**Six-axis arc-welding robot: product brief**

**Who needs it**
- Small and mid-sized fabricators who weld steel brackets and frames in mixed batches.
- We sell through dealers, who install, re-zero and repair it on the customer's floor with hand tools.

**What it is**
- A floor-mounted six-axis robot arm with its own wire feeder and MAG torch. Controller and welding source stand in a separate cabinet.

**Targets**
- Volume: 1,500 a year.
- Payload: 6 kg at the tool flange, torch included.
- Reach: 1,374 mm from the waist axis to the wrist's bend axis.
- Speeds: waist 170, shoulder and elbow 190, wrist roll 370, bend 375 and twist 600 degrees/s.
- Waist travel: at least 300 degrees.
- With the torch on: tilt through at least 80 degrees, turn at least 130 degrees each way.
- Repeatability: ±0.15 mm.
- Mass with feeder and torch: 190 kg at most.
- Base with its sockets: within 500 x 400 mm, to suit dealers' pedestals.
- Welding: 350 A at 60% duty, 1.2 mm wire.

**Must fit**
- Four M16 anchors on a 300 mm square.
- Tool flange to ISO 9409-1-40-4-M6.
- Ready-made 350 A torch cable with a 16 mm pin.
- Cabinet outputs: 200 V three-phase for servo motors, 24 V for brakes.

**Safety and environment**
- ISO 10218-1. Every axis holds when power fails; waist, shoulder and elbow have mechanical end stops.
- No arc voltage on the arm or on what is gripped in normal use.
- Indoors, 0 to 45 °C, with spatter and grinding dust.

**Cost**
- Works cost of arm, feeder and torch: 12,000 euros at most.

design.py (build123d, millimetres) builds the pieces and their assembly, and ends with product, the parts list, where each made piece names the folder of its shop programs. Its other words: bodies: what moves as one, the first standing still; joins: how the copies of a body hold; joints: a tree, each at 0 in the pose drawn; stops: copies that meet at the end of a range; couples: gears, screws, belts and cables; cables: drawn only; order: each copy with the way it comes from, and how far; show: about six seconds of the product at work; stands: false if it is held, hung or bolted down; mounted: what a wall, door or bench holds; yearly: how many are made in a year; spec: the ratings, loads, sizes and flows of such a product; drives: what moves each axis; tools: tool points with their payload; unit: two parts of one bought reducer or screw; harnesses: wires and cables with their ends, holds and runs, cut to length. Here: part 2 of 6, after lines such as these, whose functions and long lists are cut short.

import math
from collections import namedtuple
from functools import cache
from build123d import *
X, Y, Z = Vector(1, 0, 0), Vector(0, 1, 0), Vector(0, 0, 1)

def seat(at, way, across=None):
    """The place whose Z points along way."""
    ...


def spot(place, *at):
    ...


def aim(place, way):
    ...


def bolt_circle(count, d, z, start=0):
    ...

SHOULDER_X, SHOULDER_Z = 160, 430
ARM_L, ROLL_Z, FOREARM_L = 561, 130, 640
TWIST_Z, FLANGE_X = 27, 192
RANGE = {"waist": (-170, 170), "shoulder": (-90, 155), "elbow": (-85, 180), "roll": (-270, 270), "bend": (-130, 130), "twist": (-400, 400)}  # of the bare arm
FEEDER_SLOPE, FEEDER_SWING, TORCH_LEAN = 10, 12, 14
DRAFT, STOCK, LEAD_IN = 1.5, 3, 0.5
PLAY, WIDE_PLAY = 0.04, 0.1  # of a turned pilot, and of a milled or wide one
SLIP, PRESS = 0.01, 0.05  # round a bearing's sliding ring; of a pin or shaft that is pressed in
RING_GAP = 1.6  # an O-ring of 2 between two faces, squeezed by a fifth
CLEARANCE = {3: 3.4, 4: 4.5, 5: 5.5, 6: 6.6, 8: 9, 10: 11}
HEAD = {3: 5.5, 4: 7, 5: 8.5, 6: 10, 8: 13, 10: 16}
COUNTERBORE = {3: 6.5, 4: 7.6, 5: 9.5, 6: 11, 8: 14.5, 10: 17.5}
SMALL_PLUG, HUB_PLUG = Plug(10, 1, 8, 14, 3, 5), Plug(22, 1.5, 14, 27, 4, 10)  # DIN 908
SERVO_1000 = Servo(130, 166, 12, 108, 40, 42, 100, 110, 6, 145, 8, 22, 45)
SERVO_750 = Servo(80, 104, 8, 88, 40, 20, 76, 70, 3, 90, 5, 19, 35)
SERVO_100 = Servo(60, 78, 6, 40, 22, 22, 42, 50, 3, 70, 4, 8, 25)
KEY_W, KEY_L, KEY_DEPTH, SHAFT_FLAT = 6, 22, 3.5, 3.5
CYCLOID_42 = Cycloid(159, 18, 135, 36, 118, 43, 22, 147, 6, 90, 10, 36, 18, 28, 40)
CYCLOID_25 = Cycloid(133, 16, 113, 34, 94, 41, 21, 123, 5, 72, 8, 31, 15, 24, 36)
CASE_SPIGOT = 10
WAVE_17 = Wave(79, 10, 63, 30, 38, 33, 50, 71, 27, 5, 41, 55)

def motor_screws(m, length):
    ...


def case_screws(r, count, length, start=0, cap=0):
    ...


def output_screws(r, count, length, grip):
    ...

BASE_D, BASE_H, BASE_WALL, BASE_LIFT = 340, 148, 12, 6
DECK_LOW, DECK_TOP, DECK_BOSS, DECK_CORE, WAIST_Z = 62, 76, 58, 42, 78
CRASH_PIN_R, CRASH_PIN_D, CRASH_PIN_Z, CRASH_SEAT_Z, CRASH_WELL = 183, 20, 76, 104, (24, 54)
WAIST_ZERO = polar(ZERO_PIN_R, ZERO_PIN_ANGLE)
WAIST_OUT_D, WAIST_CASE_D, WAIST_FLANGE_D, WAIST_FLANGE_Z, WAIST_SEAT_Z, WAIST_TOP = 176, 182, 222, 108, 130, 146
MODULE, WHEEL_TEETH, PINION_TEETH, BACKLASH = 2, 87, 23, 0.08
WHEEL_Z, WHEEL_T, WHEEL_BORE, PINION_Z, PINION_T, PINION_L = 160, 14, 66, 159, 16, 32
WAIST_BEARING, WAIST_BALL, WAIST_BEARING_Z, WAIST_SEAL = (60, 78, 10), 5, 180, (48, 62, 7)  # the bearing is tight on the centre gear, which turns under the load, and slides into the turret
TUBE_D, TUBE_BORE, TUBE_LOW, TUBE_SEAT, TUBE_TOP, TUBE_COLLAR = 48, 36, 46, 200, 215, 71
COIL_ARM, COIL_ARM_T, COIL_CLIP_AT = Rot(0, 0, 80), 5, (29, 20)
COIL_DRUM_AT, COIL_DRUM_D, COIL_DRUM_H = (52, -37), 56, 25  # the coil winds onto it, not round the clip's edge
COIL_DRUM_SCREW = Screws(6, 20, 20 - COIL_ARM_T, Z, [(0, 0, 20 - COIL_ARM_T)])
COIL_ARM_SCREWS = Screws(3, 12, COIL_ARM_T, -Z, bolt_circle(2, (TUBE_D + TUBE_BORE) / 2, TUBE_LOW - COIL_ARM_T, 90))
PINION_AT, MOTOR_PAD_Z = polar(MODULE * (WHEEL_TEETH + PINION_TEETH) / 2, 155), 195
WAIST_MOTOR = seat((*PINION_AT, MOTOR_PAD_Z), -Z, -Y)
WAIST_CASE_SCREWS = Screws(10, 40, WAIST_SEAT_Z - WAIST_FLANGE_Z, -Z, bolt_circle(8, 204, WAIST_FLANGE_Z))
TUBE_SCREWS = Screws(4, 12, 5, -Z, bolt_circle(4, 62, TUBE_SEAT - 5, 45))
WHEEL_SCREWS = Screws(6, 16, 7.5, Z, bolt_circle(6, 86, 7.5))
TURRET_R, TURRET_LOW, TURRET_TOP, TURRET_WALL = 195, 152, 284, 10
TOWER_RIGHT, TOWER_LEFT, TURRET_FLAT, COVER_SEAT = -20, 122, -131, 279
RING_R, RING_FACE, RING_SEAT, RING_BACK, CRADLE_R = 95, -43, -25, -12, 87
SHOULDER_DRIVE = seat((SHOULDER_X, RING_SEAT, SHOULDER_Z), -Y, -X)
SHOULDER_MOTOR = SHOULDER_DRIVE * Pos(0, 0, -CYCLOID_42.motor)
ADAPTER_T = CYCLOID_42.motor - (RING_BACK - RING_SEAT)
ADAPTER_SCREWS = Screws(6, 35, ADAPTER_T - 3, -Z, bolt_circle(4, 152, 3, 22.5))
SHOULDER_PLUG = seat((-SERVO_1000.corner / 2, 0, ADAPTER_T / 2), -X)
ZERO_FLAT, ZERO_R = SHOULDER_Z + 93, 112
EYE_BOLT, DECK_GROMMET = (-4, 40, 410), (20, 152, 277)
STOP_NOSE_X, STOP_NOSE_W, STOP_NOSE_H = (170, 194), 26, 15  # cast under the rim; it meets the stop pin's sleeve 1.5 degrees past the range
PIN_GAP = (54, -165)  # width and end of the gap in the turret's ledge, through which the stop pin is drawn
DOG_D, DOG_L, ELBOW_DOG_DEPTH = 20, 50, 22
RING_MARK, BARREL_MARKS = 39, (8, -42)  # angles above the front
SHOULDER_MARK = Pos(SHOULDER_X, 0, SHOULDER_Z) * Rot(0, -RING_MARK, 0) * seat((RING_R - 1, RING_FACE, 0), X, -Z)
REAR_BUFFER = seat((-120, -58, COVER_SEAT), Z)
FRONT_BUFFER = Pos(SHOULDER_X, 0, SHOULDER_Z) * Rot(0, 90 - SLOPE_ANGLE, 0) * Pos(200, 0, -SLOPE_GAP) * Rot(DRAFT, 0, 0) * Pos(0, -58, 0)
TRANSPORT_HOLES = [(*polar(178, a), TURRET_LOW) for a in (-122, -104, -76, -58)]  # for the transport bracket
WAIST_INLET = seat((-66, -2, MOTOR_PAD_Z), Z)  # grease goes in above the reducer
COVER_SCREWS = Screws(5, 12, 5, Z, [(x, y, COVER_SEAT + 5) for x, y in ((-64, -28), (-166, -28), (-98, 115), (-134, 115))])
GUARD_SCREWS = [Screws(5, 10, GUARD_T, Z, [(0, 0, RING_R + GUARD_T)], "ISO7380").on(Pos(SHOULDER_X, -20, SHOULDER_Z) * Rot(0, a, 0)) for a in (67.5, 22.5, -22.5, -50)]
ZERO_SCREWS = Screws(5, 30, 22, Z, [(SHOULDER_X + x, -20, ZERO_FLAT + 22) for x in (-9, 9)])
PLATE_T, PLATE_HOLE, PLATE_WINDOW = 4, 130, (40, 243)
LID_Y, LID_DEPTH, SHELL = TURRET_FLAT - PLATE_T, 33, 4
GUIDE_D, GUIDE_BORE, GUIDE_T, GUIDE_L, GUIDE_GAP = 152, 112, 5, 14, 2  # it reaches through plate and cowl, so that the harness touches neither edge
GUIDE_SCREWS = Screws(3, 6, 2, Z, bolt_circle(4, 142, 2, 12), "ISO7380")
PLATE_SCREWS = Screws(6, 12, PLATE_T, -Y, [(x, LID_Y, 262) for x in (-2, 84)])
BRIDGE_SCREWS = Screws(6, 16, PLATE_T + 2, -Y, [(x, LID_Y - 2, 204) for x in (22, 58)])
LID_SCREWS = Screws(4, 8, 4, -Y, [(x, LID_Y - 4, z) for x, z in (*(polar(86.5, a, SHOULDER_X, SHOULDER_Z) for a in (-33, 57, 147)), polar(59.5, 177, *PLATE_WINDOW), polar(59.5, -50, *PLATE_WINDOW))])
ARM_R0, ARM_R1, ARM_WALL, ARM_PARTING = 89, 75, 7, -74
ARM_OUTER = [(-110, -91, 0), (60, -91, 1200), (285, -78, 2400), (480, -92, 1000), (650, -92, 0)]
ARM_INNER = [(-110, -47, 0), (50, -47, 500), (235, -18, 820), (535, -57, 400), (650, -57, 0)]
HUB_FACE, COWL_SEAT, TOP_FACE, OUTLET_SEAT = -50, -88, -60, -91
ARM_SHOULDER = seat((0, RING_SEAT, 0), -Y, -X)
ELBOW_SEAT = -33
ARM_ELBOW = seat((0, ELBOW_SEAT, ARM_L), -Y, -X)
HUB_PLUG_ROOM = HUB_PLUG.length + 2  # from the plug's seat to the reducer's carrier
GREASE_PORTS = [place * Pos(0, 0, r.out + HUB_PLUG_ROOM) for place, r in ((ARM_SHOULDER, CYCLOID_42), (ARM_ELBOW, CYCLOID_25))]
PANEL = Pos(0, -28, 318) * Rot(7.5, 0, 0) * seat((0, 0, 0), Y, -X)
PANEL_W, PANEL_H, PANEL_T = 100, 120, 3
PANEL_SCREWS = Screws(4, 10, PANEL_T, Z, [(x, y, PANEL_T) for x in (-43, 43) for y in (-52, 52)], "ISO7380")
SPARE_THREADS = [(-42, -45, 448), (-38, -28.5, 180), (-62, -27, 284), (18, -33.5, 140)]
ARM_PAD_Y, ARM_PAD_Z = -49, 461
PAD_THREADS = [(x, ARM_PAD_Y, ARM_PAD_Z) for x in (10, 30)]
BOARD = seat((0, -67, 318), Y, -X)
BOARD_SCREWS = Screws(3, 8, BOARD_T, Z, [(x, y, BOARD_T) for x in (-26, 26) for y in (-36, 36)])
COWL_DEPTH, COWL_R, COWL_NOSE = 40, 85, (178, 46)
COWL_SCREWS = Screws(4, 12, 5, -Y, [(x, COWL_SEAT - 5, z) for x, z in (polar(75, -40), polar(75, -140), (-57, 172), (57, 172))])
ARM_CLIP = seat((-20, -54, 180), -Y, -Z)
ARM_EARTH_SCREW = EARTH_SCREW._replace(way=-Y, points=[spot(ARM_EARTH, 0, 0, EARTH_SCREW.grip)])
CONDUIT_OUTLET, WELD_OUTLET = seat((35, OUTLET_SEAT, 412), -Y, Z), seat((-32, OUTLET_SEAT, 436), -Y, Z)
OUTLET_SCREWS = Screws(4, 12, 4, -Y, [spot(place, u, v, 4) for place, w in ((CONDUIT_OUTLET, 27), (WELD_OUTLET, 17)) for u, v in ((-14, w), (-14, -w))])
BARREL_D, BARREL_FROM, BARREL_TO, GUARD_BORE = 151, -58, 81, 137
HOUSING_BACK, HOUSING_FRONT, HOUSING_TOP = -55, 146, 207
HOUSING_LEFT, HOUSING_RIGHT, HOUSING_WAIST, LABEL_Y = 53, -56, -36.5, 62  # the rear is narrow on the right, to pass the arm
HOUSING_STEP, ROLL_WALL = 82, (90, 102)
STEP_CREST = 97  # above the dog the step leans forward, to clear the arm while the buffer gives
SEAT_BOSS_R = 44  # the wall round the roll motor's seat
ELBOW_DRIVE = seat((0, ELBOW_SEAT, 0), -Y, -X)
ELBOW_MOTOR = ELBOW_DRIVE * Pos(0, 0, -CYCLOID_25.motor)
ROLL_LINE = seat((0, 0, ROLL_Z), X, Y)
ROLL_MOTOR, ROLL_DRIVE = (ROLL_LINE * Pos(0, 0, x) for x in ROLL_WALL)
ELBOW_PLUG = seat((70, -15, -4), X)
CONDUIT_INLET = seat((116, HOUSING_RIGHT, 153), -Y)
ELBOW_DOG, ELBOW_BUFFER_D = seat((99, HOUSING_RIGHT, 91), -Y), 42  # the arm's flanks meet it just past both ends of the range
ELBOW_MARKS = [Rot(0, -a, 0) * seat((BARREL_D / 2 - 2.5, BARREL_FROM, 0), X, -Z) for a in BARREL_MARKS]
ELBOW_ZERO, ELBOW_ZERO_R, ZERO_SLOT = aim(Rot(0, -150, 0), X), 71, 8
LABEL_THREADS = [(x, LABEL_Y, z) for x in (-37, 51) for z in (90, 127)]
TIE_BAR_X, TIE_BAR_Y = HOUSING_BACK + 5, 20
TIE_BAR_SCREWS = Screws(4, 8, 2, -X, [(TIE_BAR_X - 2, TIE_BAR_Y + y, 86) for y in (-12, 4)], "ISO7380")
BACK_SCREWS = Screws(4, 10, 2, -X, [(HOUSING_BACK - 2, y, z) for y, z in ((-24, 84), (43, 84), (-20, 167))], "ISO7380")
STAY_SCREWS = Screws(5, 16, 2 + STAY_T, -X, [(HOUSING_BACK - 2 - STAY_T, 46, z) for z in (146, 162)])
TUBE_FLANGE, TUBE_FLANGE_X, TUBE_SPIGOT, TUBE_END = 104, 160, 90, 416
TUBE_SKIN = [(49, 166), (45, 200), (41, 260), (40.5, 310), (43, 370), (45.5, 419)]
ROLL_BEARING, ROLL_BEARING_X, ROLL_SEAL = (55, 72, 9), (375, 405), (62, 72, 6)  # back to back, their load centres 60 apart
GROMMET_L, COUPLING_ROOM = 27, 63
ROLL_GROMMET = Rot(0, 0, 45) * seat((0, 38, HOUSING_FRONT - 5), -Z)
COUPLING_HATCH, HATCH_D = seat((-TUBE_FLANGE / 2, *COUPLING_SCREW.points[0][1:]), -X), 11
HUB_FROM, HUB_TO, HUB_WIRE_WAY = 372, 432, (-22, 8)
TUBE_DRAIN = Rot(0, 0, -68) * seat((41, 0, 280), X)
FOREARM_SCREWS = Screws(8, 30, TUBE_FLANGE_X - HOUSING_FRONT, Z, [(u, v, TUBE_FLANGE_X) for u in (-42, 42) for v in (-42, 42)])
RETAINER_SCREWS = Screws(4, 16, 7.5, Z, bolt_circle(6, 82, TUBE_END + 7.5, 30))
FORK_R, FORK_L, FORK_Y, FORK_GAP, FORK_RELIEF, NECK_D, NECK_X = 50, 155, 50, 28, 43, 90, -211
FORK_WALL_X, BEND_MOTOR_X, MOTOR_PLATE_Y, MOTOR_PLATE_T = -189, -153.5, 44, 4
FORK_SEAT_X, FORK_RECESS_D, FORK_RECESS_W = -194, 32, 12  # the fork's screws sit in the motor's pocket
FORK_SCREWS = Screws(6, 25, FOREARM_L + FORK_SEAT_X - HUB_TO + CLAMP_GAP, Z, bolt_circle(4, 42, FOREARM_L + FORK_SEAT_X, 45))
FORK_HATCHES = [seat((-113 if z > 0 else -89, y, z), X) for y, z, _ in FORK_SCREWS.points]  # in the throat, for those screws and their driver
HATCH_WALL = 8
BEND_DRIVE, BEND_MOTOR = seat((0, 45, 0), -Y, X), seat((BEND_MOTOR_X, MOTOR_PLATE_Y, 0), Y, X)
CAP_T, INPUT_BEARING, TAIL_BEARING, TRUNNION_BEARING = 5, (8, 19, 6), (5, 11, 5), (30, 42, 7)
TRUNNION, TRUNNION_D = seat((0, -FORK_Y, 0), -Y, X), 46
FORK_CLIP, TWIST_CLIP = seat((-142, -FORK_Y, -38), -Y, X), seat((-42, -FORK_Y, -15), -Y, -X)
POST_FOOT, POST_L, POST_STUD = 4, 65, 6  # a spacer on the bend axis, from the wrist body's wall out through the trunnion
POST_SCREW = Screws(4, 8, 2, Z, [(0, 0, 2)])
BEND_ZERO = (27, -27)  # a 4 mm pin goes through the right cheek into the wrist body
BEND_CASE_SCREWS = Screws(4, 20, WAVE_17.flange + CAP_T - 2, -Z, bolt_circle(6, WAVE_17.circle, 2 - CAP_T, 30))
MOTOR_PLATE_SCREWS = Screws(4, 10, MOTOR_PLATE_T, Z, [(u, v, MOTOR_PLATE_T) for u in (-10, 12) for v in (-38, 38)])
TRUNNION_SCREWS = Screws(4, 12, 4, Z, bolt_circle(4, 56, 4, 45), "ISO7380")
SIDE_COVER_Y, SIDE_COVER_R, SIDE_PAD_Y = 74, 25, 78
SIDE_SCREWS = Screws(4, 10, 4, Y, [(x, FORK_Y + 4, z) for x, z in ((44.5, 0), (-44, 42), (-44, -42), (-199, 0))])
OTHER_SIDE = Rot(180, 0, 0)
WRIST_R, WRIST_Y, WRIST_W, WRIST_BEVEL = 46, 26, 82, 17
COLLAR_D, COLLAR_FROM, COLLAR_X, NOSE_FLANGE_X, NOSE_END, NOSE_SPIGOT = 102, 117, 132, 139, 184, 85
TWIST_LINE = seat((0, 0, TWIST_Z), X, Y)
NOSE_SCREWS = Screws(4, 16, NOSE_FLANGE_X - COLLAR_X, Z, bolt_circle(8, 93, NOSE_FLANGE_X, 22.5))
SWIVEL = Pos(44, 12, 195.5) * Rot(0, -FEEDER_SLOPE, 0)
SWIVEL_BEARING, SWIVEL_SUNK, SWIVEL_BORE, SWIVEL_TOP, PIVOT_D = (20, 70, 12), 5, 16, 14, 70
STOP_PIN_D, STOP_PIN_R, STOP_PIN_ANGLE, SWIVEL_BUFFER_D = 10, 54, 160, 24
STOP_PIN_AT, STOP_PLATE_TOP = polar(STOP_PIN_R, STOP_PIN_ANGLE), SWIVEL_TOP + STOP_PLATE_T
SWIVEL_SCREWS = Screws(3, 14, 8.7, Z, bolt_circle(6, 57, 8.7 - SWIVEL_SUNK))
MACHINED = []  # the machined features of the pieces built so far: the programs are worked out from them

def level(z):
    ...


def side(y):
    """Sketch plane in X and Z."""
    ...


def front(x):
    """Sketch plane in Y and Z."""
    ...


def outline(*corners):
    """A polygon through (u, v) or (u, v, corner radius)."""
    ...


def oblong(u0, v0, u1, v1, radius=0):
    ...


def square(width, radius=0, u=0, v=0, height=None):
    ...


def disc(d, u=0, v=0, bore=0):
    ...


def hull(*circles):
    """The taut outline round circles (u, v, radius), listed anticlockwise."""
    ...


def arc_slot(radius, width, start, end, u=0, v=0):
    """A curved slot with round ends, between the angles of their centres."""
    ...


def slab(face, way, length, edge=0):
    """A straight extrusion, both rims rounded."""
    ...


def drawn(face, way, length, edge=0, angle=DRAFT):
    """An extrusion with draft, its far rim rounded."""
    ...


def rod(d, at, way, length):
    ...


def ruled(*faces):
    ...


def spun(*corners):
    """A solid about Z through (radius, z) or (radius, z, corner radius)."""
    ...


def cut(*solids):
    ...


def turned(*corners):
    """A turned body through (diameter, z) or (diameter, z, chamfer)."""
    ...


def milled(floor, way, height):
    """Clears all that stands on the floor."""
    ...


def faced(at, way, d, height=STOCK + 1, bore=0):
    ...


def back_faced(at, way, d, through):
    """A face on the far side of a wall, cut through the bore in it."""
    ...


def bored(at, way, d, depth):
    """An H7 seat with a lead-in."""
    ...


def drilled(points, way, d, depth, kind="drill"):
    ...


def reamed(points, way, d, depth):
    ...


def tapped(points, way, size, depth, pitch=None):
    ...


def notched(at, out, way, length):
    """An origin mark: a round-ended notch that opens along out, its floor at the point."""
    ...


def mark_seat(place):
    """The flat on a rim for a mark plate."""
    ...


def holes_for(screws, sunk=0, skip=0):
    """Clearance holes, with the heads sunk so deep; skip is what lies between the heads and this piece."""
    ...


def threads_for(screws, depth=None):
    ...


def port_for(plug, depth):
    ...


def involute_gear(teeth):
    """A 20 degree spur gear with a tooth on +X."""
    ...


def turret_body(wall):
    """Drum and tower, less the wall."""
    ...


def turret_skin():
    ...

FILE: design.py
@cache
def turret_room():
    x, y = PINION_AT
    with BuildPart() as room:
        add(turret_body(TURRET_WALL))
        cut(rod(2 * (CRADLE_R + TURRET_WALL), (SHOULDER_X, -50, SHOULDER_Z), Y, 200))
        cut(spun((0, 150), (118, 150), (118, 163), (103, 168, 5), (103, MOTOR_PAD_Z - 1, 8), (46, MOTOR_PAD_Z - 1, 4), (42, TUBE_TOP - 1, 4), (0, TUBE_TOP - 1)))
        cut(slab(level(150) * oblong(x - 45, y - 58, x + 47, y + 43, 12), Z, MOTOR_PAD_Z + STOCK - 150))
        cut(slab(level(150) * disc(2 * STOP_NOSE_W, CRASH_PIN_R - 4), Z, 26, 6))
        add(slab(level(250) * oblong(x - 51, y - 60, x + 53, y + 51, 14), Z, 45))
        add(rod(52, (PLATE_WINDOW[0], -100, PLATE_WINDOW[1]), -Y, 45))
        add(spun((0, 115), (88, 115), (88, 148), (93, 152), (93, 178, 5), (DECK_CORE / 2, 178), (DECK_CORE / 2, TUBE_TOP + 10), (0, TUBE_TOP + 10)))
        add(slab(level(149) * disc(60, x, y), Z, 60, 5))
        add(rod(CYCLOID_42.body_d - 2 * STOCK, (SHOULDER_X, RING_FACE - 10, SHOULDER_Z), Y, 50))
    return room.part


def make_turret():
    x, y = PINION_AT
    centre = Vector(SHOULDER_X, 0, SHOULDER_Z)
    with BuildPart() as turret:
        add(turret_skin())
        cut(turret_room())
        # Waist reducer, centre gear's bearing and cable tube
        faced((0, 0, WAIST_SEAT_Z), -Z, 236, bore=160)
        bored((0, 0, WAIST_SEAT_Z), -Z, WAIST_CASE_D, 22)
        faced((0, 0, WAIST_BEARING_Z), -Z, 104, bore=40)
        bored((0, 0, WAIST_BEARING_Z), -Z, *WAIST_BEARING[1:])
        faced((0, 0, TUBE_SEAT), -Z, TUBE_COLLAR + 2, TUBE_SEAT - WAIST_BEARING_Z - WAIST_BEARING[2])
        faced((0, 0, TUBE_SEAT + RING_GAP), -Z, TUBE_D + 5.4, RING_GAP)
        bored((0, 0, TUBE_SEAT + RING_GAP), -Z, TUBE_D, TUBE_TOP - TUBE_SEAT)
        threads_for(TUBE_SCREWS)
        threads_for(WAIST_CASE_SCREWS)
        milled(level(TURRET_LOW + 17) * oblong(-PIN_GAP[0] / 2, -TURRET_R - 24, PIN_GAP[0] / 2, PIN_GAP[1], 11), -Z, 17)
        reamed([(*WAIST_ZERO, TURRET_LOW)], -Z, 6, 18)
        drilled(TRANSPORT_HOLES, -Z, 9, 17, "through")
        # Waist motor, cover and fittings on the deck
        milled(level(COVER_SEAT) * outline((-215, -85), (-40, -85, 11), (-40, 107, 11), (-90, 107), (-90, 128, 11), (-215, 128)), Z, 6)
        milled(level(MOTOR_PAD_Z) * oblong(x - 48, y - 59, x + 50, y + 45, 13), Z, STOCK + 1)
        bored((x, y, MOTOR_PAD_Z), Z, SERVO_750.spigot, 5)
        threads_for(motor_screws(SERVO_750, 16).on(WAIST_MOTOR))
        port_for(WAIST_INLET, 21)
        threads_for(COVER_SCREWS, 14)
        tapped([REAR_BUFFER.position], Z, 8, 15)
        faced(EYE_BOLT, Z, 32)
        tapped([EYE_BOLT], Z, 12, 32)
        drilled([Vector(DECK_GROMMET) + Z * 5], Z, 32, 5, "counterbore")
        drilled([DECK_GROMMET], Z, 25, 14)
        # Shoulder reducer and the cable drum's flat
        faced(centre + Y * RING_FACE, -Y, 210, bore=120)
        faced(centre + Y * (TOWER_RIGHT - 1), -Y, 2 * RING_R + 44, TOWER_RIGHT - 1 - RING_FACE, 2 * RING_R)
        milled(side(RING_BACK + STOCK + 1) * arc_slot(RING_R + 11, 22, -10, 146, SHOULDER_X, SHOULDER_Z), -Y, 13)
        bored(centre + Y * RING_FACE, -Y, CYCLOID_42.flange_d + 1, RING_SEAT - RING_FACE)
        bored(centre + Y * RING_SEAT, -Y, CYCLOID_42.body_d, 17)
        threads_for(case_screws(CYCLOID_42, 16, 30, 11.25).on(SHOULDER_DRIVE), RING_BACK - RING_SEAT + 2 * STOCK)
        mark_seat(SHOULDER_MARK)
        milled(side(TURRET_FLAT) * oblong(-170, 173, 170, 305), -Y, STOCK + 1)
        threads_for(PLATE_SCREWS, 14)
        threads_for(BRIDGE_SCREWS, 14)
        drilled([(x, TURRET_FLAT, z) for x, _, z in LID_SCREWS.points[3:]], -Y, 6, 2, "counterbore")
        # Shoulder motor, guard and zero block
        faced(centre + Y * RING_BACK, Y, 171, bore=120)
        threads_for(ADAPTER_SCREWS.on(SHOULDER_MOTOR), 16)
        milled(level(ZERO_FLAT) * oblong(SHOULDER_X - 32, RING_FACE - 12, SHOULDER_X + 32, 4), Z, STOCK)
        threads_for(ZERO_SCREWS)
        for screw in GUARD_SCREWS:
            threads_for(screw)
        tapped([FRONT_BUFFER.position], aim(FRONT_BUFFER, Z), 8, 19)
    return turret.part


def arm_body(wall):
    """The bowed beam, less the wall."""
    bow = outline(*((y + wall, z, r) for z, y, r in ARM_OUTER), *((y - wall, z, r) for z, y, r in ARM_INNER[::-1]))
    if wall:
        plan = outline((-78, 96, 20), (78, 96, 20), (69, 476, 20), (-69, 476, 20))
    else:
        plan = hull((0, 0, ARM_R0), (0, ARM_L, ARM_R1))
    with BuildPart() as body:
        add([drawn(side(ARM_PARTING) * plan, way, 60) for way in (Y, -Y)] if not wall else slab(side(-100) * plan, Y, 100))
        extrude(front(0) * bow, 120, both=True, mode=Mode.INTERSECT)
        fillet([e for f in body.faces().sort_by(SortBy.AREA)[-2:] for e in f.edges()], 5)
    return body.part


def cowl_outline(inset=0):
    return hull((0, 0, COWL_R - inset), (0, COWL_NOSE[0], COWL_NOSE[1] - inset))


@cache
def arm_skin():
    with BuildPart() as skin:
        add(arm_body(0))
        add(drawn(side(-78) * outline((-74, 60, 8), (74, 60, 8), (68, 190, 20), (30, 230, 20), (-30, 230, 20), (-68, 190, 20)), -Y, -78 - COWL_SEAT + 2.5, angle=8))
        add(drawn(side(-80) * oblong(-58, 372, 70, 464, 10), -Y, -80 - OUTLET_SEAT + 2.5, angle=8))
        fillet(skin.edges(Select.NEW), 2)
        add(PANEL * drawn(level(-10) * square(PANEL_W + 7, 10, height=PANEL_H + 7), Z, 12.5, angle=12))
        fillet(skin.edges(Select.NEW), 2)
        cut(drawn(side(-30) * disc(112), -Y, 35, 4), drawn(side(-40) * disc(88, 0, ARM_L), -Y, 31, 4))
    return skin.part


@cache
def arm_room():
    with BuildPart() as room:
        add(arm_body(ARM_WALL))
        add(PANEL * slab(level(-14) * square(PANEL_W - 28, 8, height=PANEL_H - 26), Z, 22))
        add(slab(side(-100) * outline((-48, 98, 10), (48, 98, 10), (34, 204, 16), (-34, 204, 16)), Y, 32))
        for place, length, width in ((CONDUIT_OUTLET, 54, 30), (WELD_OUTLET, 46, 22)):
            add(place * slab(level(-22) * square(length, width / 2 - 1, -4, 0, width), Z, 30))
        cut(*(BOARD * drawn(level(-14) * disc(16, x, y), Z, 16, angle=6) for x, y, _ in BOARD_SCREWS.points))
        cut(drawn(side(ARM_PAD_Y + 2) * square(62, 8, 22, ARM_PAD_Z + 4, 48), -Y, 10, angle=10))
        add([port * spun((0, -26), (r + 1, -26), (r, -11.5, 1.5), (7, -11.5), (7, STOCK), (15, STOCK, 2), (16, 14), (0, 14)) for port, r in zip(GREASE_PORTS, (26, 20))])
        cut(ARM_CLIP * drawn(level(-26) * outline((-11, -12, 7), (25, -12, 7), (25, 5, 7), (11, 5, 4), (11, 34, 7), (-11, 34, 7)), Z, 28, angle=3))
    return room.part


def make_lower_arm():
    with BuildPart() as arm:
        add(arm_skin())
        cut(arm_room())
        for z, face, clear, place, r in ((0, HUB_FACE, 200, ARM_SHOULDER, CYCLOID_42), (ARM_L, TOP_FACE, 157, ARM_ELBOW, CYCLOID_25)):
            floor = spot(place, 0, 0, r.out)
            faced((0, face, z), Y, clear, 14, r.out_d - 30)
            faced(floor + Y * 5, Y, r.body_d + 4, face - floor.Y - 5, r.out_d - 30)
            bored(floor + Y * 5, Y, r.out_d, 5)
        milled(side(COWL_SEAT) * (oblong(-105, -105, 105, 245) - disc(24)).face(), -Y, STOCK + 1)
        milled(side(OUTLET_SEAT) * oblong(-75, 355, 88, 470), -Y, STOCK)
        holes_for(output_screws(CYCLOID_42, 9, 25, 10).on(ARM_SHOULDER), 10)
        holes_for(output_screws(CYCLOID_25, 9, 25, 10).on(ARM_ELBOW), 9)
        milled(side(-92.5) * oblong(-30, -ARM_R0 - 24, 30, 1.5 - ARM_R0), Y, 48)
        threads_for(COWL_SCREWS, 13)
        threads_for(OUTLET_SCREWS, 14)
        milled(ARM_CLIP * oblong(-13, -12, 27, 34, 9), -Y, STOCK)
        tapped([ARM_CLIP.position], -Y, 6, 12)
        threads_for(ARM_EARTH_SCREW)
        for p in BOARD_SCREWS.points:
            drilled([spot(BOARD, *p[:2], STOCK)], Y, 15, STOCK, "counterbore")
        threads_for(BOARD_SCREWS.on(BOARD))
        reamed([(0, -34, ZERO_R)], Y, 6, 11)
        for z, radius, angle, face in ((0, ARM_R0, RING_MARK, HUB_FACE), (ARM_L, ARM_R1, BARREL_MARKS[0], TOP_FACE)):
            out = aim(Rot(0, -angle, 0), X)
            notched(Vector(0, face - 6, z) + out * (radius - 3), out, Y, 6)
        notched(Vector(0, TOP_FACE - ZERO_SLOT, ARM_L) + ELBOW_ZERO * ELBOW_ZERO_R, ELBOW_ZERO, Y, ZERO_SLOT)
        milled(side(ARM_PAD_Y) * square(50, 5.5, 22, ARM_PAD_Z - 2, 24), Y, STOCK + 1)
        tapped(SPARE_THREADS + PAD_THREADS, Y, 6, 12)
        milled(PANEL * square(PANEL_W + 30, height=PANEL_H + 8), aim(PANEL, Z), STOCK)
        threads_for(PANEL_SCREWS.on(PANEL), 11)
        for port in GREASE_PORTS:
            faced(port.position, -Y, HUB_PLUG.collar + 2)
        tapped([port.position for port in GREASE_PORTS], -Y, HUB_PLUG.d, HUB_PLUG_ROOM, HUB_PLUG.pitch)
    return arm.part


@cache
def elbow_skin():
    back, nose, top = HOUSING_BACK - 4, HOUSING_FRONT + 4, HOUSING_TOP
    rear_top = top - (95 - back) * math.tan(math.radians(FEEDER_SLOPE))
    box = outline((back, 20, 8), (40, 20, 8), (96, 74, 30), (nose, 74, 8), (nose, top, 8), (95, top, 40), (back, rear_top, 8))
    gusset = outline((20, -10, 20), (52, -10, 20), (148, 88, 20), (20, 110, 20))
    shoulder = outline((HOUSING_STEP, 75, 8), (nose - 1, 75, 8), (nose - 1, top - 1, 8), (STEP_CREST, top - 1, 8), (HOUSING_STEP, ELBOW_DOG.position.Z, 40))
    legs = [(x, z, 4) for a, b in ((-20, 40), (62, 102)) for x, z in ((a, 82), (a, 137), (b, 137), (b, 82))]
    label = outline((-50, 82, 4), *legs, (124, 82, 4), (124, 182, 4), (-18, 178, 4), (-18, 150, 4), (-50, 140, 4))
    with BuildPart() as skin:
        add([drawn(side(0) * box, Y, HOUSING_LEFT, 6), drawn(side(0) * box, -Y, -HOUSING_WAIST, 6)])
        cut(slab(front(back - 5) * outline((-40, 158), (-24, 184, 10), (-23, 220), (-40, 220)), X, STEP_CREST + 15 - back))
        add(drawn(side(0) * shoulder, -Y, 2 - HOUSING_RIGHT, 5))
        cut(slab(front(back - 5) * outline((60, 180), (60, 220), (20, 220)), X, 220))
        add(drawn(side(HOUSING_LEFT - 6) * label, Y, LABEL_Y - HOUSING_LEFT + 6, 2, 5))
        fillet(skin.edges(Select.NEW), 2.5)
        add([drawn(side(0) * gusset, Y, 46, 16), drawn(side(0) * gusset, -Y, -HOUSING_WAIST - 0.5, 8)])
        fillet([e for e in skin.edges(Select.NEW) if e.center().Y > 0], 3)
        add(ROLL_LINE * spun((0, HOUSING_STEP - 2), (SEAT_BOSS_R, HOUSING_STEP + 1, 4), (SEAT_BOSS_R, ROLL_WALL[1]), (0, ROLL_WALL[1])))
        add([drawn(side(0) * disc(BARREL_D), Y, BARREL_TO, 1.5, 1.2), drawn(side(0) * disc(BARREL_D), -Y, STOCK - BARREL_FROM, angle=1.2)])
    return skin.part


@cache
def elbow_room():
    wall0, wall1 = ROLL_WALL[0] - 2, ROLL_WALL[1] + 2
    motor_face = ELBOW_MOTOR.position.Y + 2
    with BuildPart() as room:
        add(slab(front(HOUSING_BACK + 14) * outline((-32, 83, 6), (46, 83, 6), (46, 180, 6), (26, 200, 6), (-18, 200, 5), (-19, 181, 6), (-32, 161, 6)), X, wall0 - HOUSING_BACK - 14, 3))
        cut(SWIVEL * slab(side(-60) * outline((-150, -5), (-72, -5, 3), (-62, -17, 3), (33, -17, 3), (42, -7, 3), (150, -7), (150, 45), (-150, 45)), Y, 120))
        add(slab(front(HOUSING_BACK - 12) * outline((-30.5, 94, 9), (38, 94, 9), (38, 161.5, 9), (-30.5, 161.5, 9)), X, 40))
        add(ROLL_LINE * spun((0, 70), (22, 70), (22, wall1), (43, wall1, 2), (43, HOUSING_FRONT + 12), (0, HOUSING_FRONT + 12)))
        add(slab(front(wall1) * outline((-48, 130, 6), (30, 130, 6), (30, 192, 6), (20, 199, 6), (-48, 199, 6)), X, 24, 2))
        add(slab(front(84) * oblong(-16, 175, 8, 194, 6), X, 26))
        add(slab(side(motor_face) * disc(GUARD_BORE), Y, BARREL_TO + 15 - motor_face, 4))
        add(slab(level(45) * oblong(-38, 18, -12, 42, 8), Z, 45))
        add(slab(side(-28) * outline((22, 95), (30, 72, 6), (57, 53, 30), (76, 27, 5), (117, 68, 5), (116, 78, 4), (82, 78, 3), (82, 95)), Y, 62, 3))
        add(ELBOW_DRIVE * spun((0, -45), (32, -45), (32, -21), (50, -21, 3), (50, -9.5), (54, -9.5, 2), (54, 2), (64, 2, 2), (64, 40), (0, 40)))
    return room.part


def make_elbow_housing():
    up = aim(SWIVEL, Z)
    with BuildPart() as housing:
        add(elbow_skin())
        cut(elbow_room())
        # Elbow reducer and motor
        faced((0, BARREL_FROM, 0), -Y, BARREL_D + 8, bore=110)
        bored((0, BARREL_FROM, 0), -Y, CYCLOID_25.flange_d + 1, ELBOW_SEAT - BARREL_FROM)
        bored((0, ELBOW_SEAT, 0), -Y, CYCLOID_25.body_d, CASE_SPIGOT + RING_GAP)
        faced(spot(ELBOW_DRIVE, 0, 0, -23), -Y, CYCLOID_25.body_d - 9, 23 - CASE_SPIGOT - RING_GAP)
        threads_for(case_screws(CYCLOID_25, 16, 25, 11.25).on(ELBOW_DRIVE))
        milled(side(HOUSING_RIGHT) * oblong(70, 60, 165, 220), -Y, STOCK)
        tapped([CONDUIT_INLET.position], -Y, 25, 12, 1.5)
        bored(ELBOW_DOG.position, -Y, DOG_D, ELBOW_DOG_DEPTH)
        for mark in ELBOW_MARKS:
            mark_seat(mark)
        notched(Vector(0, BARREL_FROM + ZERO_SLOT, 0) + ELBOW_ZERO * ELBOW_ZERO_R, ELBOW_ZERO, -Y, ZERO_SLOT)
        bored(spot(ELBOW_DRIVE, 0, 0, -23), -Y, SERVO_750.spigot, 16)
        back_faced(ELBOW_MOTOR.position, -Y, SERVO_750.corner + 4, SERVO_750.spigot)
        tapped([spot(ELBOW_DRIVE, *p) for p in bolt_circle(4, SERVO_750.circle, -23, 45)], -Y, SERVO_750.screw, 16)
        drilled([spot(ELBOW_PLUG, 0, 0, 7)], X, 17, 7, "counterbore")
        port_for(ELBOW_PLUG, 22)
        # Roll reducer, motor and forearm
        milled(front(HOUSING_FRONT) * oblong(-75, 58, 75, 225), X, 5)
        bored((HOUSING_FRONT, 0, ROLL_Z), X, TUBE_SPIGOT, 9)
        threads_for(FOREARM_SCREWS.on(ROLL_LINE), 21)
        faced(ROLL_DRIVE.position, X, WAVE_17.flange_d + 2, STOCK)
        bored(ROLL_DRIVE.position, X, WAVE_17.pilot, 15)
        back_faced(ROLL_MOTOR.position, X, SERVO_100.corner + 2, WAVE_17.pilot)
        threads_for(case_screws(WAVE_17, 6, 20, 30).on(ROLL_DRIVE), 16)
        tapped([spot(ROLL_DRIVE, *p) for p in bolt_circle(4, SERVO_100.circle, 0, 45)], X, SERVO_100.screw, 16)
        milled(front(HOUSING_BACK) * oblong(-55, 54, 75, 200), -X, 5)
        threads_for(BACK_SCREWS)
        threads_for(STAY_SCREWS)
        milled(front(TIE_BAR_X) * oblong(TIE_BAR_Y - 21, 78, TIE_BAR_Y + 13, 104, 5.5), -X, TIE_BAR_X - HOUSING_BACK)
        threads_for(TIE_BAR_SCREWS)
        # Feeder swivel
        milled(SWIVEL * hull((0, 0, PIVOT_D / 2 + 4), (*STOP_PIN_AT, SWIVEL_BUFFER_D / 2 + 2)), up, STOCK)
        bored(SWIVEL.position, up, SWIVEL_BEARING[1], SWIVEL_SUNK)
        milled(SWIVEL * (level(-SWIVEL_SUNK) * square(46, height=110)), up, SWIVEL_SUNK + STOCK)
        faced(spot(SWIVEL, 0, 0, -SWIVEL_SUNK - 1), up, 46, 1)
        bored(spot(SWIVEL, 0, 0, -SWIVEL_SUNK - 1), up, 30, 13)
        threads_for(SWIVEL_SCREWS.on(SWIVEL))
        reamed([spot(SWIVEL, *STOP_PIN_AT)], up, STOP_PIN_D, 12)
        tapped(LABEL_THREADS, Y, 4, 8)
    return housing.part


@cache
def forearm_skin():
    half, root = TUBE_FLANGE / 2, HOUSING_FRONT - 7
    waist = [Vector(p) for p in TUBE_SKIN]
    rest = [waist[-1], (0, TUBE_END + 4.5), (0, root - 1.5), (47, root), (48, HOUSING_FRONT - 3), (75, HOUSING_FRONT - 2), (75, TUBE_FLANGE_X + 1.5), (53, TUBE_FLANGE_X + 2.5), waist[0]]
    flange = outline((half, -half + 0.7, 11), (half, half - 0.7, 11), (0, half + 0.7), (-half, half - 0.7, 11), (-half, -half + 0.7, 11), (0, -half - 0.7))
    with BuildPart() as skin:
        revolve(Plane.YZ * Face(Wire([Edge.make_spline(waist), *Wire.make_polygon(rest, close=False).edges()])), Axis.Z)
        extrude(level(100) * flange, 400, dir=Z, mode=Mode.INTERSECT)
    return skin.part


@cache
def forearm_room():
    x, y, _ = ROLL_GROMMET.position
    with BuildPart() as room:
        add(spun((0, 130), (40, 130), (40, 150), (43.5, 162, 5), (43.5, 172, 10), (39, 200, 60), (35, 260, 200), (34.5, 320, 200), (35, 345, 20), (33, 360), (33, 430), (0, 430)))
        cut(slab(level(HOUSING_FRONT - 7) * hull((x, y, 9), (1.3 * x, 1.3 * y, 14)), Z, GROMMET_L + 1))
    return room.part


def make_forearm_tube():
    with BuildPart() as tube:
        add(forearm_skin())
        cut(forearm_room())
        faced((0, 0, HOUSING_FRONT - 5), -Z, 112, bore=40)
        faced((0, 0, HOUSING_FRONT), -Z, 150, 5, TUBE_SPIGOT - WIDE_PLAY)
        for u, v, _ in FOREARM_SCREWS.points:
            i, j = math.copysign(1, u), math.copysign(1, v)
            milled(front(u - 8 * i) * oblong(v - 13 * j, TUBE_FLANGE_X, v + 22 * j, TUBE_FLANGE_X + 16, 5.5), X * i, 19)
        drilled([(u, v, HOUSING_FRONT) for u, v, _ in FOREARM_SCREWS.points], -Z, CLEARANCE[8], FOREARM_SCREWS.grip, "through")
        faced((0, 0, HOUSING_FRONT - 4 + GROMMET_L), -Z, COUPLING_ROOM, GROMMET_L + 1)
        drilled([ROLL_GROMMET.position], -Z, 10, GROMMET_L, "through")
        drilled([COUPLING_HATCH.position], -X, HATCH_D, 24, "through")
        faced((0, 0, TUBE_END), Z, 104, 5, 56)
        bored((0, 0, TUBE_END), Z, ROLL_BEARING[1], TUBE_END - ROLL_BEARING_X[0])
        threads_for(RETAINER_SCREWS)
        drilled([TUBE_DRAIN.position], aim(TUBE_DRAIN, Z), 5, 8, "through")
    return tube.part


def fork_outline(radius):
    return hull((0, 0, radius), (-FORK_L, 0, radius))


@cache
def fork_skin():
    with BuildPart() as skin:
        add([drawn(side(0) * fork_outline(FORK_R + 1.3), way, FORK_Y + 2) for way in (Y, -Y)])
        add(seat((0, 0, 0), X, Z) * spun((0, NECK_X - 3.5), (NECK_D / 2, NECK_X - 2), (NECK_D / 2 + 2, -FORK_L), (0, -FORK_L)))
    return skin.part

@cache
def fork_room():
    gap = outline((60, -60), (60, 60), (-144, 60), (-80, -17, 6), (-80, -60))
    upper = outline((-6, 60), (-144, 60), (-87, -8.5, 5), (-35, 38, 10))
    lower = outline((-6, -60), (-44, -27, 4), (-74, -60))
    with BuildPart() as room:
        add(slab(side(-FORK_GAP) * gap, Y, 2 * FORK_GAP))
        add([slab(side(-FORK_RELIEF) * f, Y, 2 * FORK_RELIEF, 2) for f in (upper, lower)])
        add(slab(side(-60) * oblong(FORK_WALL_X, -32, BEND_MOTOR_X + 32, 32, 12), Y, 120))
        add(slab(side(-60) * outline((-132, 12, 5), (-132, -44, 5), (-86, -44, 5), (-86, -20, 5), (-113, 12, 5)), Y, 96, 3))
        add(Rot(0, RANGE["bend"][0], 0) * TWIST_LINE * spun((0, COLLAR_FROM - 11), (39, COLLAR_FROM - 11), (COLLAR_D / 2 + 3, COLLAR_FROM + 1, 4), (COLLAR_D / 2 + 3, 160), (0, 160)))
        add(slab(side(-38) * oblong(-203, -8, -180, 8, 5), Y, 27, 3))
        add(rod(WAVE_17.body_d - 2 * STOCK, (0, 0, 0), Y, 60))
        cut(*(hatch * rod(HATCH_D + 15, (0, 0, 16), -Z, HATCH_WALL + 16) - slab(side(-FORK_GAP) * gap, Y, 2 * FORK_GAP) for hatch in FORK_HATCHES))
        add([hatch * drawn(disc(HATCH_D + 4), Z, 16, angle=-3) for hatch in FORK_HATCHES])
    return room.part


def fork_recess(way):
    """The seat of two screws' heads, undercut from that side of the motor's pocket."""
    off, radius = FORK_SCREWS.points[0][0], FORK_RECESS_D / 2
    x, y, z = FORK_SEAT_X + radius, way.Y * (off - FORK_RECESS_W / 2), off + HEAD[FORK_SCREWS.size] / 2
    path = [Vector(u, y, v) for u, v in ((BEND_MOTOR_X, 0), (x, -z), (x, z), (BEND_MOTOR_X, 0))]
    MACHINED.append({"kind": "slit", "points": path, "way": way, "d": FORK_RECESS_D, "width": FORK_RECESS_W, "neck": 16})
    extrude(side(y) * hull((BEND_MOTOR_X, 0, radius), (x, z, radius), (x, -z, radius)), FORK_RECESS_W, dir=way, mode=Mode.SUBTRACT)


def make_wrist_fork():
    with BuildPart() as fork:
        add(fork_skin())
        cut(fork_room())
        for way, screws in ((Y, SIDE_SCREWS), (-Y, SIDE_SCREWS.on(OTHER_SIDE))):
            milled(side(FORK_Y * way.Y) * fork_outline(FORK_R + 8), way, STOCK)
            threads_for(screws, 9)
            fork_recess(way)
        floor = spot(BEND_DRIVE, 0, 0, WAVE_17.flange)
        faced(floor, Y, WAVE_17.flange_d + 1, FORK_Y - floor.Y)
        bored(floor, Y, WAVE_17.body_d, floor.Y - FORK_GAP + 1)
        threads_for(BEND_CASE_SCREWS.on(BEND_DRIVE))
        milled(BEND_MOTOR * motor_plate_outline(2.5), Y, FORK_Y - MOTOR_PLATE_Y)
        threads_for(MOTOR_PLATE_SCREWS.on(BEND_MOTOR))
        bored(TRUNNION.position, -Y, TRUNNION_D, FORK_Y - FORK_GAP + 1)
        threads_for(TRUNNION_SCREWS.on(TRUNNION))
        tapped([FORK_CLIP.position, TWIST_CLIP.position], -Y, 4, 8)
        reamed([(BEND_ZERO[0], -FORK_Y, BEND_ZERO[1])], -Y, 4, FORK_Y - FORK_GAP + 1)
        faced((NECK_X, 0, 0), -X, NECK_D + 10)
        bored((NECK_X, 0, 0), -X, ROLL_BEARING[0], HUB_TO - FOREARM_L - NECK_X)
        drilled([(HUB_TO - FOREARM_L, y, z) for y, z, _ in FORK_SCREWS.points], -X, CLEARANCE[FORK_SCREWS.size], FORK_SCREWS.grip, "through")
        drilled([(HUB_TO - FOREARM_L, HUB_WIRE_WAY[0], 0)], -X, HUB_WIRE_WAY[1] + 2, 10)
        notched((NECK_X + 4, 3 - NECK_D / 2, 0), -Y, -X, 4)
        drilled([hatch.position for hatch in FORK_HATCHES], X, HATCH_D, HATCH_WALL + 3, "through")
    return fork.part


def motor_plate_outline(grow=0):
    w, h = 34 + grow, 43 + grow / 5
    return outline((-w, -26, 6), (-16 - grow, -h, 6), (w, -h, 6), (w, h, 6), (-16 - grow, h, 6), (-w, 26, 6))


def wrist_section(x, half_y, half_z, bevel, radius):
    """An eight-sided section round the twist axis, with a ridge on the parting."""
    ridge = (half_y - bevel) * math.tan(math.radians(2))
    quarter = [(half_y, half_z - bevel, radius), (half_y - bevel, half_z, radius)]
    upper = [*quarter, (0, half_z + ridge, 0), *((-y, z, r) for y, z, r in quarter[::-1])]
    return front(x) * outline(*((y, TWIST_Z + z, r) for y, z, r in upper), *((-y, TWIST_Z - z, r) for y, z, r in upper))


@cache
def wrist_skin():
    half = WRIST_W / 2
    web = outline((0, 0, 8), (20, -36, 8), (56, TWIST_Z - half + 1, 20), (80, TWIST_Z - half + 1, 8), (80, TWIST_Z + half - 1, 8), (36, TWIST_Z + half - 1, 16), (0, 42, 8))
    with BuildPart() as skin:
        add([drawn(side(0) * disc(2 * WRIST_R), way, WRIST_Y, 3) for way in (Y, -Y)])
        add([drawn(side(0) * web, way, WRIST_Y - 0.5, 6) for way in (Y, -Y)])
        add(ruled(wrist_section(52, 24, half - 3, 10, 5), wrist_section(64, half, half, WRIST_BEVEL, 6), wrist_section(COLLAR_FROM + 6, half, half, WRIST_BEVEL, 6)))
        fillet(skin.edges(Select.NEW), 3)
        add(TWIST_LINE * Rot(0, 0, 90) * spun((0, COLLAR_FROM - 8), (38, COLLAR_FROM - 8), (COLLAR_D / 2, COLLAR_FROM + 2, 3), (COLLAR_D / 2, COLLAR_X + 5), (0, COLLAR_X + 5)))
        cut(drawn(side(half + 0.5) * disc(26, 84, TWIST_Z), -Y, 1.5, angle=20))
        cut(slab(level(-40) * outline((COLLAR_X + 1.7, -60), (COLLAR_X + 3.5, 0), (COLLAR_X + 1.7, 60), (COLLAR_X + 9, 60), (COLLAR_X + 9, -60)), Z, 130))
    return skin.part


@cache
def wrist_room():
    with BuildPart() as room:
        add(ruled(wrist_section(40, 20, 26, 8, 4), wrist_section(56, 22, 27, 9, 4), wrist_section(70, 35, 35, 12, 5), wrist_section(COLLAR_X + 12, 35, 35, 12, 5)))
        add(slab(side(-17) * hull((0, 0, 24), (42, TWIST_Z, 24)), Y, 19, 4))
        add(rod(34, (0, -10, 0), -Y, 25))
    return room.part


def make_wrist_body():
    floor = spot(BEND_DRIVE, 0, 0, WAVE_17.out)
    with BuildPart() as body:
        add(wrist_skin())
        cut(wrist_room())
        faced(floor + Y * 2, Y, WAVE_17.body_d + 3, WRIST_Y - floor.Y - 1)
        bored(floor + Y * 2, Y, WAVE_17.out_d, 2)
        drilled([floor], Y, 8.5, 1, "counterbore")
        faced((0, -WRIST_Y + 1, 0), -Y, 50, 2)
        bored((0, -WRIST_Y + 1, 0), -Y, TRUNNION_BEARING[1], TRUNNION_BEARING[2] + 0.3)
        reamed([(BEND_ZERO[0], -WRIST_Y, BEND_ZERO[1])], -Y, 4, 6)
        faced(Y * POST_FOOT, -Y, 38.5, 22)
        tapped([Y * POST_FOOT], -Y, POST_SCREW.size, floor.Y - POST_FOOT + 2)
        holes_for(output_screws(WAVE_17, 6, 16, 8).on(BEND_DRIVE))
        faced((COLLAR_X, 0, TWIST_Z), X, COLLAR_D + 10, bore=60)
        bored((COLLAR_X, 0, TWIST_Z), X, NOSE_SPIGOT, 3)
        threads_for(NOSE_SCREWS.on(TWIST_LINE))
    return body.part


# ---------------------------------------------------------------- cast covers

def wells(screws, d, depth):
    """Cast pockets for the screws' heads."""
    return [seat(p, screws.way) * spun((0, 0), (d / 2, 0, 0.5), (d / 2 + 0.03 * depth, depth), (0, depth)) for p in screws.points]


def holes_from_rim(screws):
    drilled([Vector(p) - screws.way * screws.grip for p in screws.points], -screws.way, CLEARANCE[screws.size], screws.grip, "through")


def side_cover_body(wall):
    rim = FORK_Y - 1.5 - wall
    return ruled(side(rim) * fork_outline(FORK_R + 0.1 - wall), side(FORK_Y + 8 - wall / 2) * fork_outline(FORK_R - 0.5 - wall),
                 side(SIDE_COVER_Y - wall) * fork_outline(SIDE_COVER_R - wall / 4))


@cache
def side_cover_skin():
    pad, hollow = (outline((w - FORK_L - 12, w - 23, 12), (-36 - w / 2, w - 23, 4), (14 - 2.5 * w, 23 - w, 4), (w - FORK_L - 12, 23 - w, 12)) for w in (0, 2))
    with BuildPart() as room:
        add(side_cover_body(3))
        fillet([e for e in room.edges() if e.bounding_box().size.Y < 0.01 and e.center().Y > FORK_Y], 3)
        add(drawn(side(SIDE_COVER_Y - 4) * hollow, Y, SIDE_PAD_Y - SIDE_COVER_Y + 1, 2, 20))
        cut(*(drawn(side(SIDE_COVER_Y) * disc(20, p[0], p[2]), -Y, 30, angle=2) for p in SIDE_SCREWS.points))
    with BuildPart() as skin:
        add(side_cover_body(0))
        fillet([e for e in skin.edges() if e.bounding_box().size.Y < 0.01 and e.center().Y > FORK_Y], 5)
        add(drawn(side(SIDE_COVER_Y - 1) * pad, Y, SIDE_PAD_Y - SIDE_COVER_Y + 1, 1, 20))
        cut(room.part, *wells(SIDE_SCREWS, 12.5, 30)[::3])
        cut(*(drawn(side(y) * hull((x, z, 6), (x, 1.3 * z, 6.5)), Y, 30, angle=-2) for x, y, z in SIDE_SCREWS.points[1:3]))
    return skin.part


def make_side_cover():
    with BuildPart() as cover:
        add(side_cover_skin())
        milled(side(FORK_Y) * fork_outline(FORK_R + 8), -Y, 2)
        holes_from_rim(SIDE_SCREWS)
    return cover.part


def turret_cover_body(wall):
    low = COVER_SEAT - 2 - wall
    plan = outline((-41 - wall, -19 + wall, 14 - wall), (-41 - wall, 106 - wall, 14 - wall), (-150 + wall, 106 - wall, 30), (-187 + wall, 40, 80), (-187 + wall, -19 + wall, 14 - wall))
    with BuildPart() as body:
        add(drawn(level(low) * plan, Z, 110, angle=2))
        extrude(side(-40) * outline((0, low), (0, 376 - wall), (-110 + wall / 4, 376 - wall, 30), (-200, 322 - wall * 1.2), (-200, low)), 160, dir=Y, mode=Mode.INTERSECT)
        roof = [e for f in body.faces() if f.normal_at().Z > 0.5 for e in f.edges()]
        fillet([e for e in roof if roof.count(e) == 1], 9 - wall)
    return body.part


@cache
def turret_cover_skin():
    with BuildPart() as skin:
        add(turret_cover_body(0))
        add([drawn(level(COVER_SEAT - 2) * hull((x, y, 7), (x, y - math.copysign(14, y), 7)), Z, COVER_SCREWS.grip + 2, angle=2) for x, y, _ in COVER_SCREWS.points])
        cut(turret_cover_body(SHELL))
    return skin.part


def make_turret_cover():
    with BuildPart() as cover:
        add(turret_cover_skin())
        milled(level(COVER_SEAT) * oblong(-205, -52, -10, 140), -Z, STOCK)
        holes_from_rim(COVER_SCREWS)
    return cover.part


def drum_outline(inset=0):
    return hull((SHOULDER_X, SHOULDER_Z, RING_R - inset), (*PLATE_WINDOW, 68 - inset))


def lid_body(wall):
    crown = hull((SHOULDER_X - 8, SHOULDER_Z - 10, 44 - wall / 4), (*PLATE_WINDOW, 44 - wall / 2))
    return ruled(side(LID_Y + 2 + wall) * drum_outline(wall), side(LID_Y - 10 + wall * 0.7) * drum_outline(wall + 0.6), side(LID_Y - LID_DEPTH + wall) * crown)


@cache
def drum_lid_skin():
    with BuildPart() as room:
        add(lid_body(SHELL))
        fillet([e for e in room.edges() if e.bounding_box().size.Y < 0.01 and e.center().Y < LID_Y], 3)
        cut(*(drawn(side(LID_Y - LID_DEPTH) * disc(18, p[0], p[2]), Y, 45) for p in LID_SCREWS.points))
    with BuildPart() as skin:
        add(lid_body(0))
        fillet([e for e in skin.edges() if e.bounding_box().size.Y < 0.01 and e.center().Y < LID_Y], 5)
        cut(room.part, *wells(LID_SCREWS, 9, 32))
    return skin.part


def make_drum_lid():
    with BuildPart() as lid:
        add(drum_lid_skin())
        milled(side(LID_Y) * drum_outline(-8), Y, STOCK)
        holes_from_rim(LID_SCREWS)
    return lid.part


def cowl_body(wall):
    rim, top = COWL_SEAT + 2 + wall, COWL_SEAT - COWL_DEPTH + wall
    with BuildPart() as body:
        add(drawn(side(rim) * cowl_outline(wall), -Y, 55, angle=2))
        extrude(front(0) * outline((rim, -100), (top, -100), (top, 100, 80), (COWL_SEAT - 14 + wall, 230), (rim, 230)), 100, both=True, mode=Mode.INTERSECT)
        roof = [e for f in body.faces() if f.normal_at().Y < -0.5 for e in f.edges()]
        fillet([e for e in roof if roof.count(e) == 1], 6 - wall)
    return body.part


@cache
def cowl_skin():
    with BuildPart() as room:
        add(cowl_body(SHELL))
        cut(*(drawn(side(COWL_SEAT - COWL_DEPTH) * hull((x, z, 9), (x * 1.2, z * 1.2, 11)), Y, 50) for x, _, z in COWL_SCREWS.points[:2]))
    with BuildPart() as skin:
        add(cowl_body(0))
        add([drawn(side(COWL_SEAT + 2) * hull((x, z, 6.5), (x * 0.7, z, 6.5)), -Y, COWL_SCREWS.grip + 2, angle=2) for x, _, z in COWL_SCREWS.points[2:]])
        cut(room.part, drawn(side(COWL_SEAT - COWL_DEPTH + 5) * disc(PLATE_HOLE), -Y, 8, angle=3))
        cut(*(drawn(side(y) * hull((x, z, 4.2), (x * 1.2, z * 1.2, 6.2)), -Y, COWL_DEPTH, angle=-1.5) for x, y, z in COWL_SCREWS.points[:2]))
    return skin.part


def make_cable_cowl():
    with BuildPart() as cowl:
        add(cowl_skin())
        milled(side(COWL_SEAT) * oblong(-100, -100, 100, 240), Y, STOCK)
        holes_from_rim(COWL_SCREWS)
    return cowl.part


# ---------------------------------------------------------------- turned pieces, about Z

def keyway(bore, width, depth, low, length):
    """A broached keyway on +X, DIN 6885."""
    MACHINED.append({"kind": "keyway", "w": width, "to": bore / 2 + depth, "from": low, "length": length})
    extrude(level(low) * oblong(0, -width / 2, bore / 2 + depth, width / 2), length, dir=Z, mode=Mode.SUBTRACT)


def make_cable_tube():
    d, collar = TUBE_D - PLAY, TUBE_SEAT - TUBE_SCREWS.grip
    with BuildPart() as tube:
        turned((TUBE_BORE, TUBE_LOW, LEAD_IN), (d, TUBE_LOW, 1), (d, collar), (TUBE_COLLAR, collar, 0.5), (TUBE_COLLAR, TUBE_SEAT, 0.3), (d, TUBE_SEAT), (d, TUBE_TOP, 1), (TUBE_BORE, TUBE_TOP, LEAD_IN))
        holes_from_rim(TUBE_SCREWS)
        threads_for(COIL_ARM_SCREWS.on(COIL_ARM))
    return tube.part


def make_coil_drum():
    hole, well, floor = CLEARANCE[COIL_DRUM_SCREW.size], COUNTERBORE[COIL_DRUM_SCREW.size], COIL_DRUM_SCREW.grip
    with BuildPart() as drum:
        turned((hole, 0, LEAD_IN), (COIL_DRUM_D, 0, 1), (COIL_DRUM_D, COIL_DRUM_H, 1), (well, COIL_DRUM_H, LEAD_IN), (well, floor), (hole, floor))
    return drum.part


def make_cable_guide():
    bore, pilot, neck = GUIDE_BORE / 2, PLATE_HOLE / 2 - 0.2, PLATE_HOLE / 2 - GUIDE_GAP
    section = outline((bore, -GUIDE_L, 5), (neck, -GUIDE_L, 1), (neck, -PLATE_T), (pilot, -PLATE_T, LEAD_IN), (pilot, 0), (GUIDE_D / 2, 0), (GUIDE_D / 2, GUIDE_T, 1.5), (bore, GUIDE_T, 11))
    MACHINED.append({"kind": "turn", "section": section})
    with BuildPart() as guide:
        revolve(Plane.XZ * section, Axis.Z)
        holes_for(GUIDE_SCREWS, GUIDE_T - GUIDE_SCREWS.grip)
    return guide.part


def make_waist_wheel():
    tip = MODULE * (WHEEL_TEETH + 2)
    with BuildPart() as wheel:
        turned((WHEEL_BORE, 0, LEAD_IN), (tip, 0), (tip, WHEEL_T), (WHEEL_BORE, WHEEL_T, LEAD_IN))
        holes_for(WHEEL_SCREWS, WHEEL_T - WHEEL_SCREWS.grip)
        extrude(level(-1) * involute_gear(WHEEL_TEETH), WHEEL_T + 2, dir=Z, mode=Mode.INTERSECT)
    return wheel.part


def make_waist_pinion():
    tip, bore = MODULE * (PINION_TEETH + 2), SERVO_750.shaft
    with BuildPart() as pinion:
        turned((bore, 0, LEAD_IN), (tip, 0), (tip, PINION_T), (32, PINION_T, 1), (32, PINION_L, 0.5), (bore, PINION_L, LEAD_IN))
        keyway(bore, KEY_W, 2.8, 0, PINION_L)
        extrude(level(-1) * involute_gear(PINION_TEETH), PINION_L + 2, dir=Z, mode=Mode.INTERSECT)
    return pinion.part


def make_stop_dog():
    """The thread takes a puller."""
    with BuildPart() as dog:
        turned((0, 0), (DOG_D + PRESS, 0, 1), (DOG_D + PRESS, DOG_L, 1), (0, DOG_L))
        tapped([(0, 0, DOG_L)], Z, 6, 8)
    return dog.part


def make_waist_stop_pin():
    """Left soft, so that it bends. The thread takes a puller."""
    length, press = BASE_H - CRASH_PIN_Z, CRASH_PIN_D + PRESS
    with BuildPart() as pin:
        turned((0, 0), (press, 0, 1), (press, length, 1), (0, length))
        tapped([(0, 0, length)], Z, 8, 14)
    return pin.part


def make_motor_adapter():
    m, spigot, top = SERVO_1000, CYCLOID_42.body_d - WIDE_PLAY, CYCLOID_42.motor - CASE_SPIGOT - RING_GAP
    with BuildPart() as adapter:
        turned((m.spigot, 0, LEAD_IN), (m.corner + 2, 0, 1), (m.corner + 2, ADAPTER_T, 1), (spigot, ADAPTER_T), (spigot, top, 0.3), (m.spigot, top, LEAD_IN))
        holes_for(ADAPTER_SCREWS, ADAPTER_T - ADAPTER_SCREWS.grip)
        threads_for(motor_screws(m, 25))
        drilled([spot(SHOULDER_PLUG, 0, 0, 1)], -X, SMALL_PLUG.collar + 1, 1, "counterbore")
        drilled([SHOULDER_PLUG.position], -X, 5, 29, "through")
        port_for(SHOULDER_PLUG, 11)
    return adapter.part
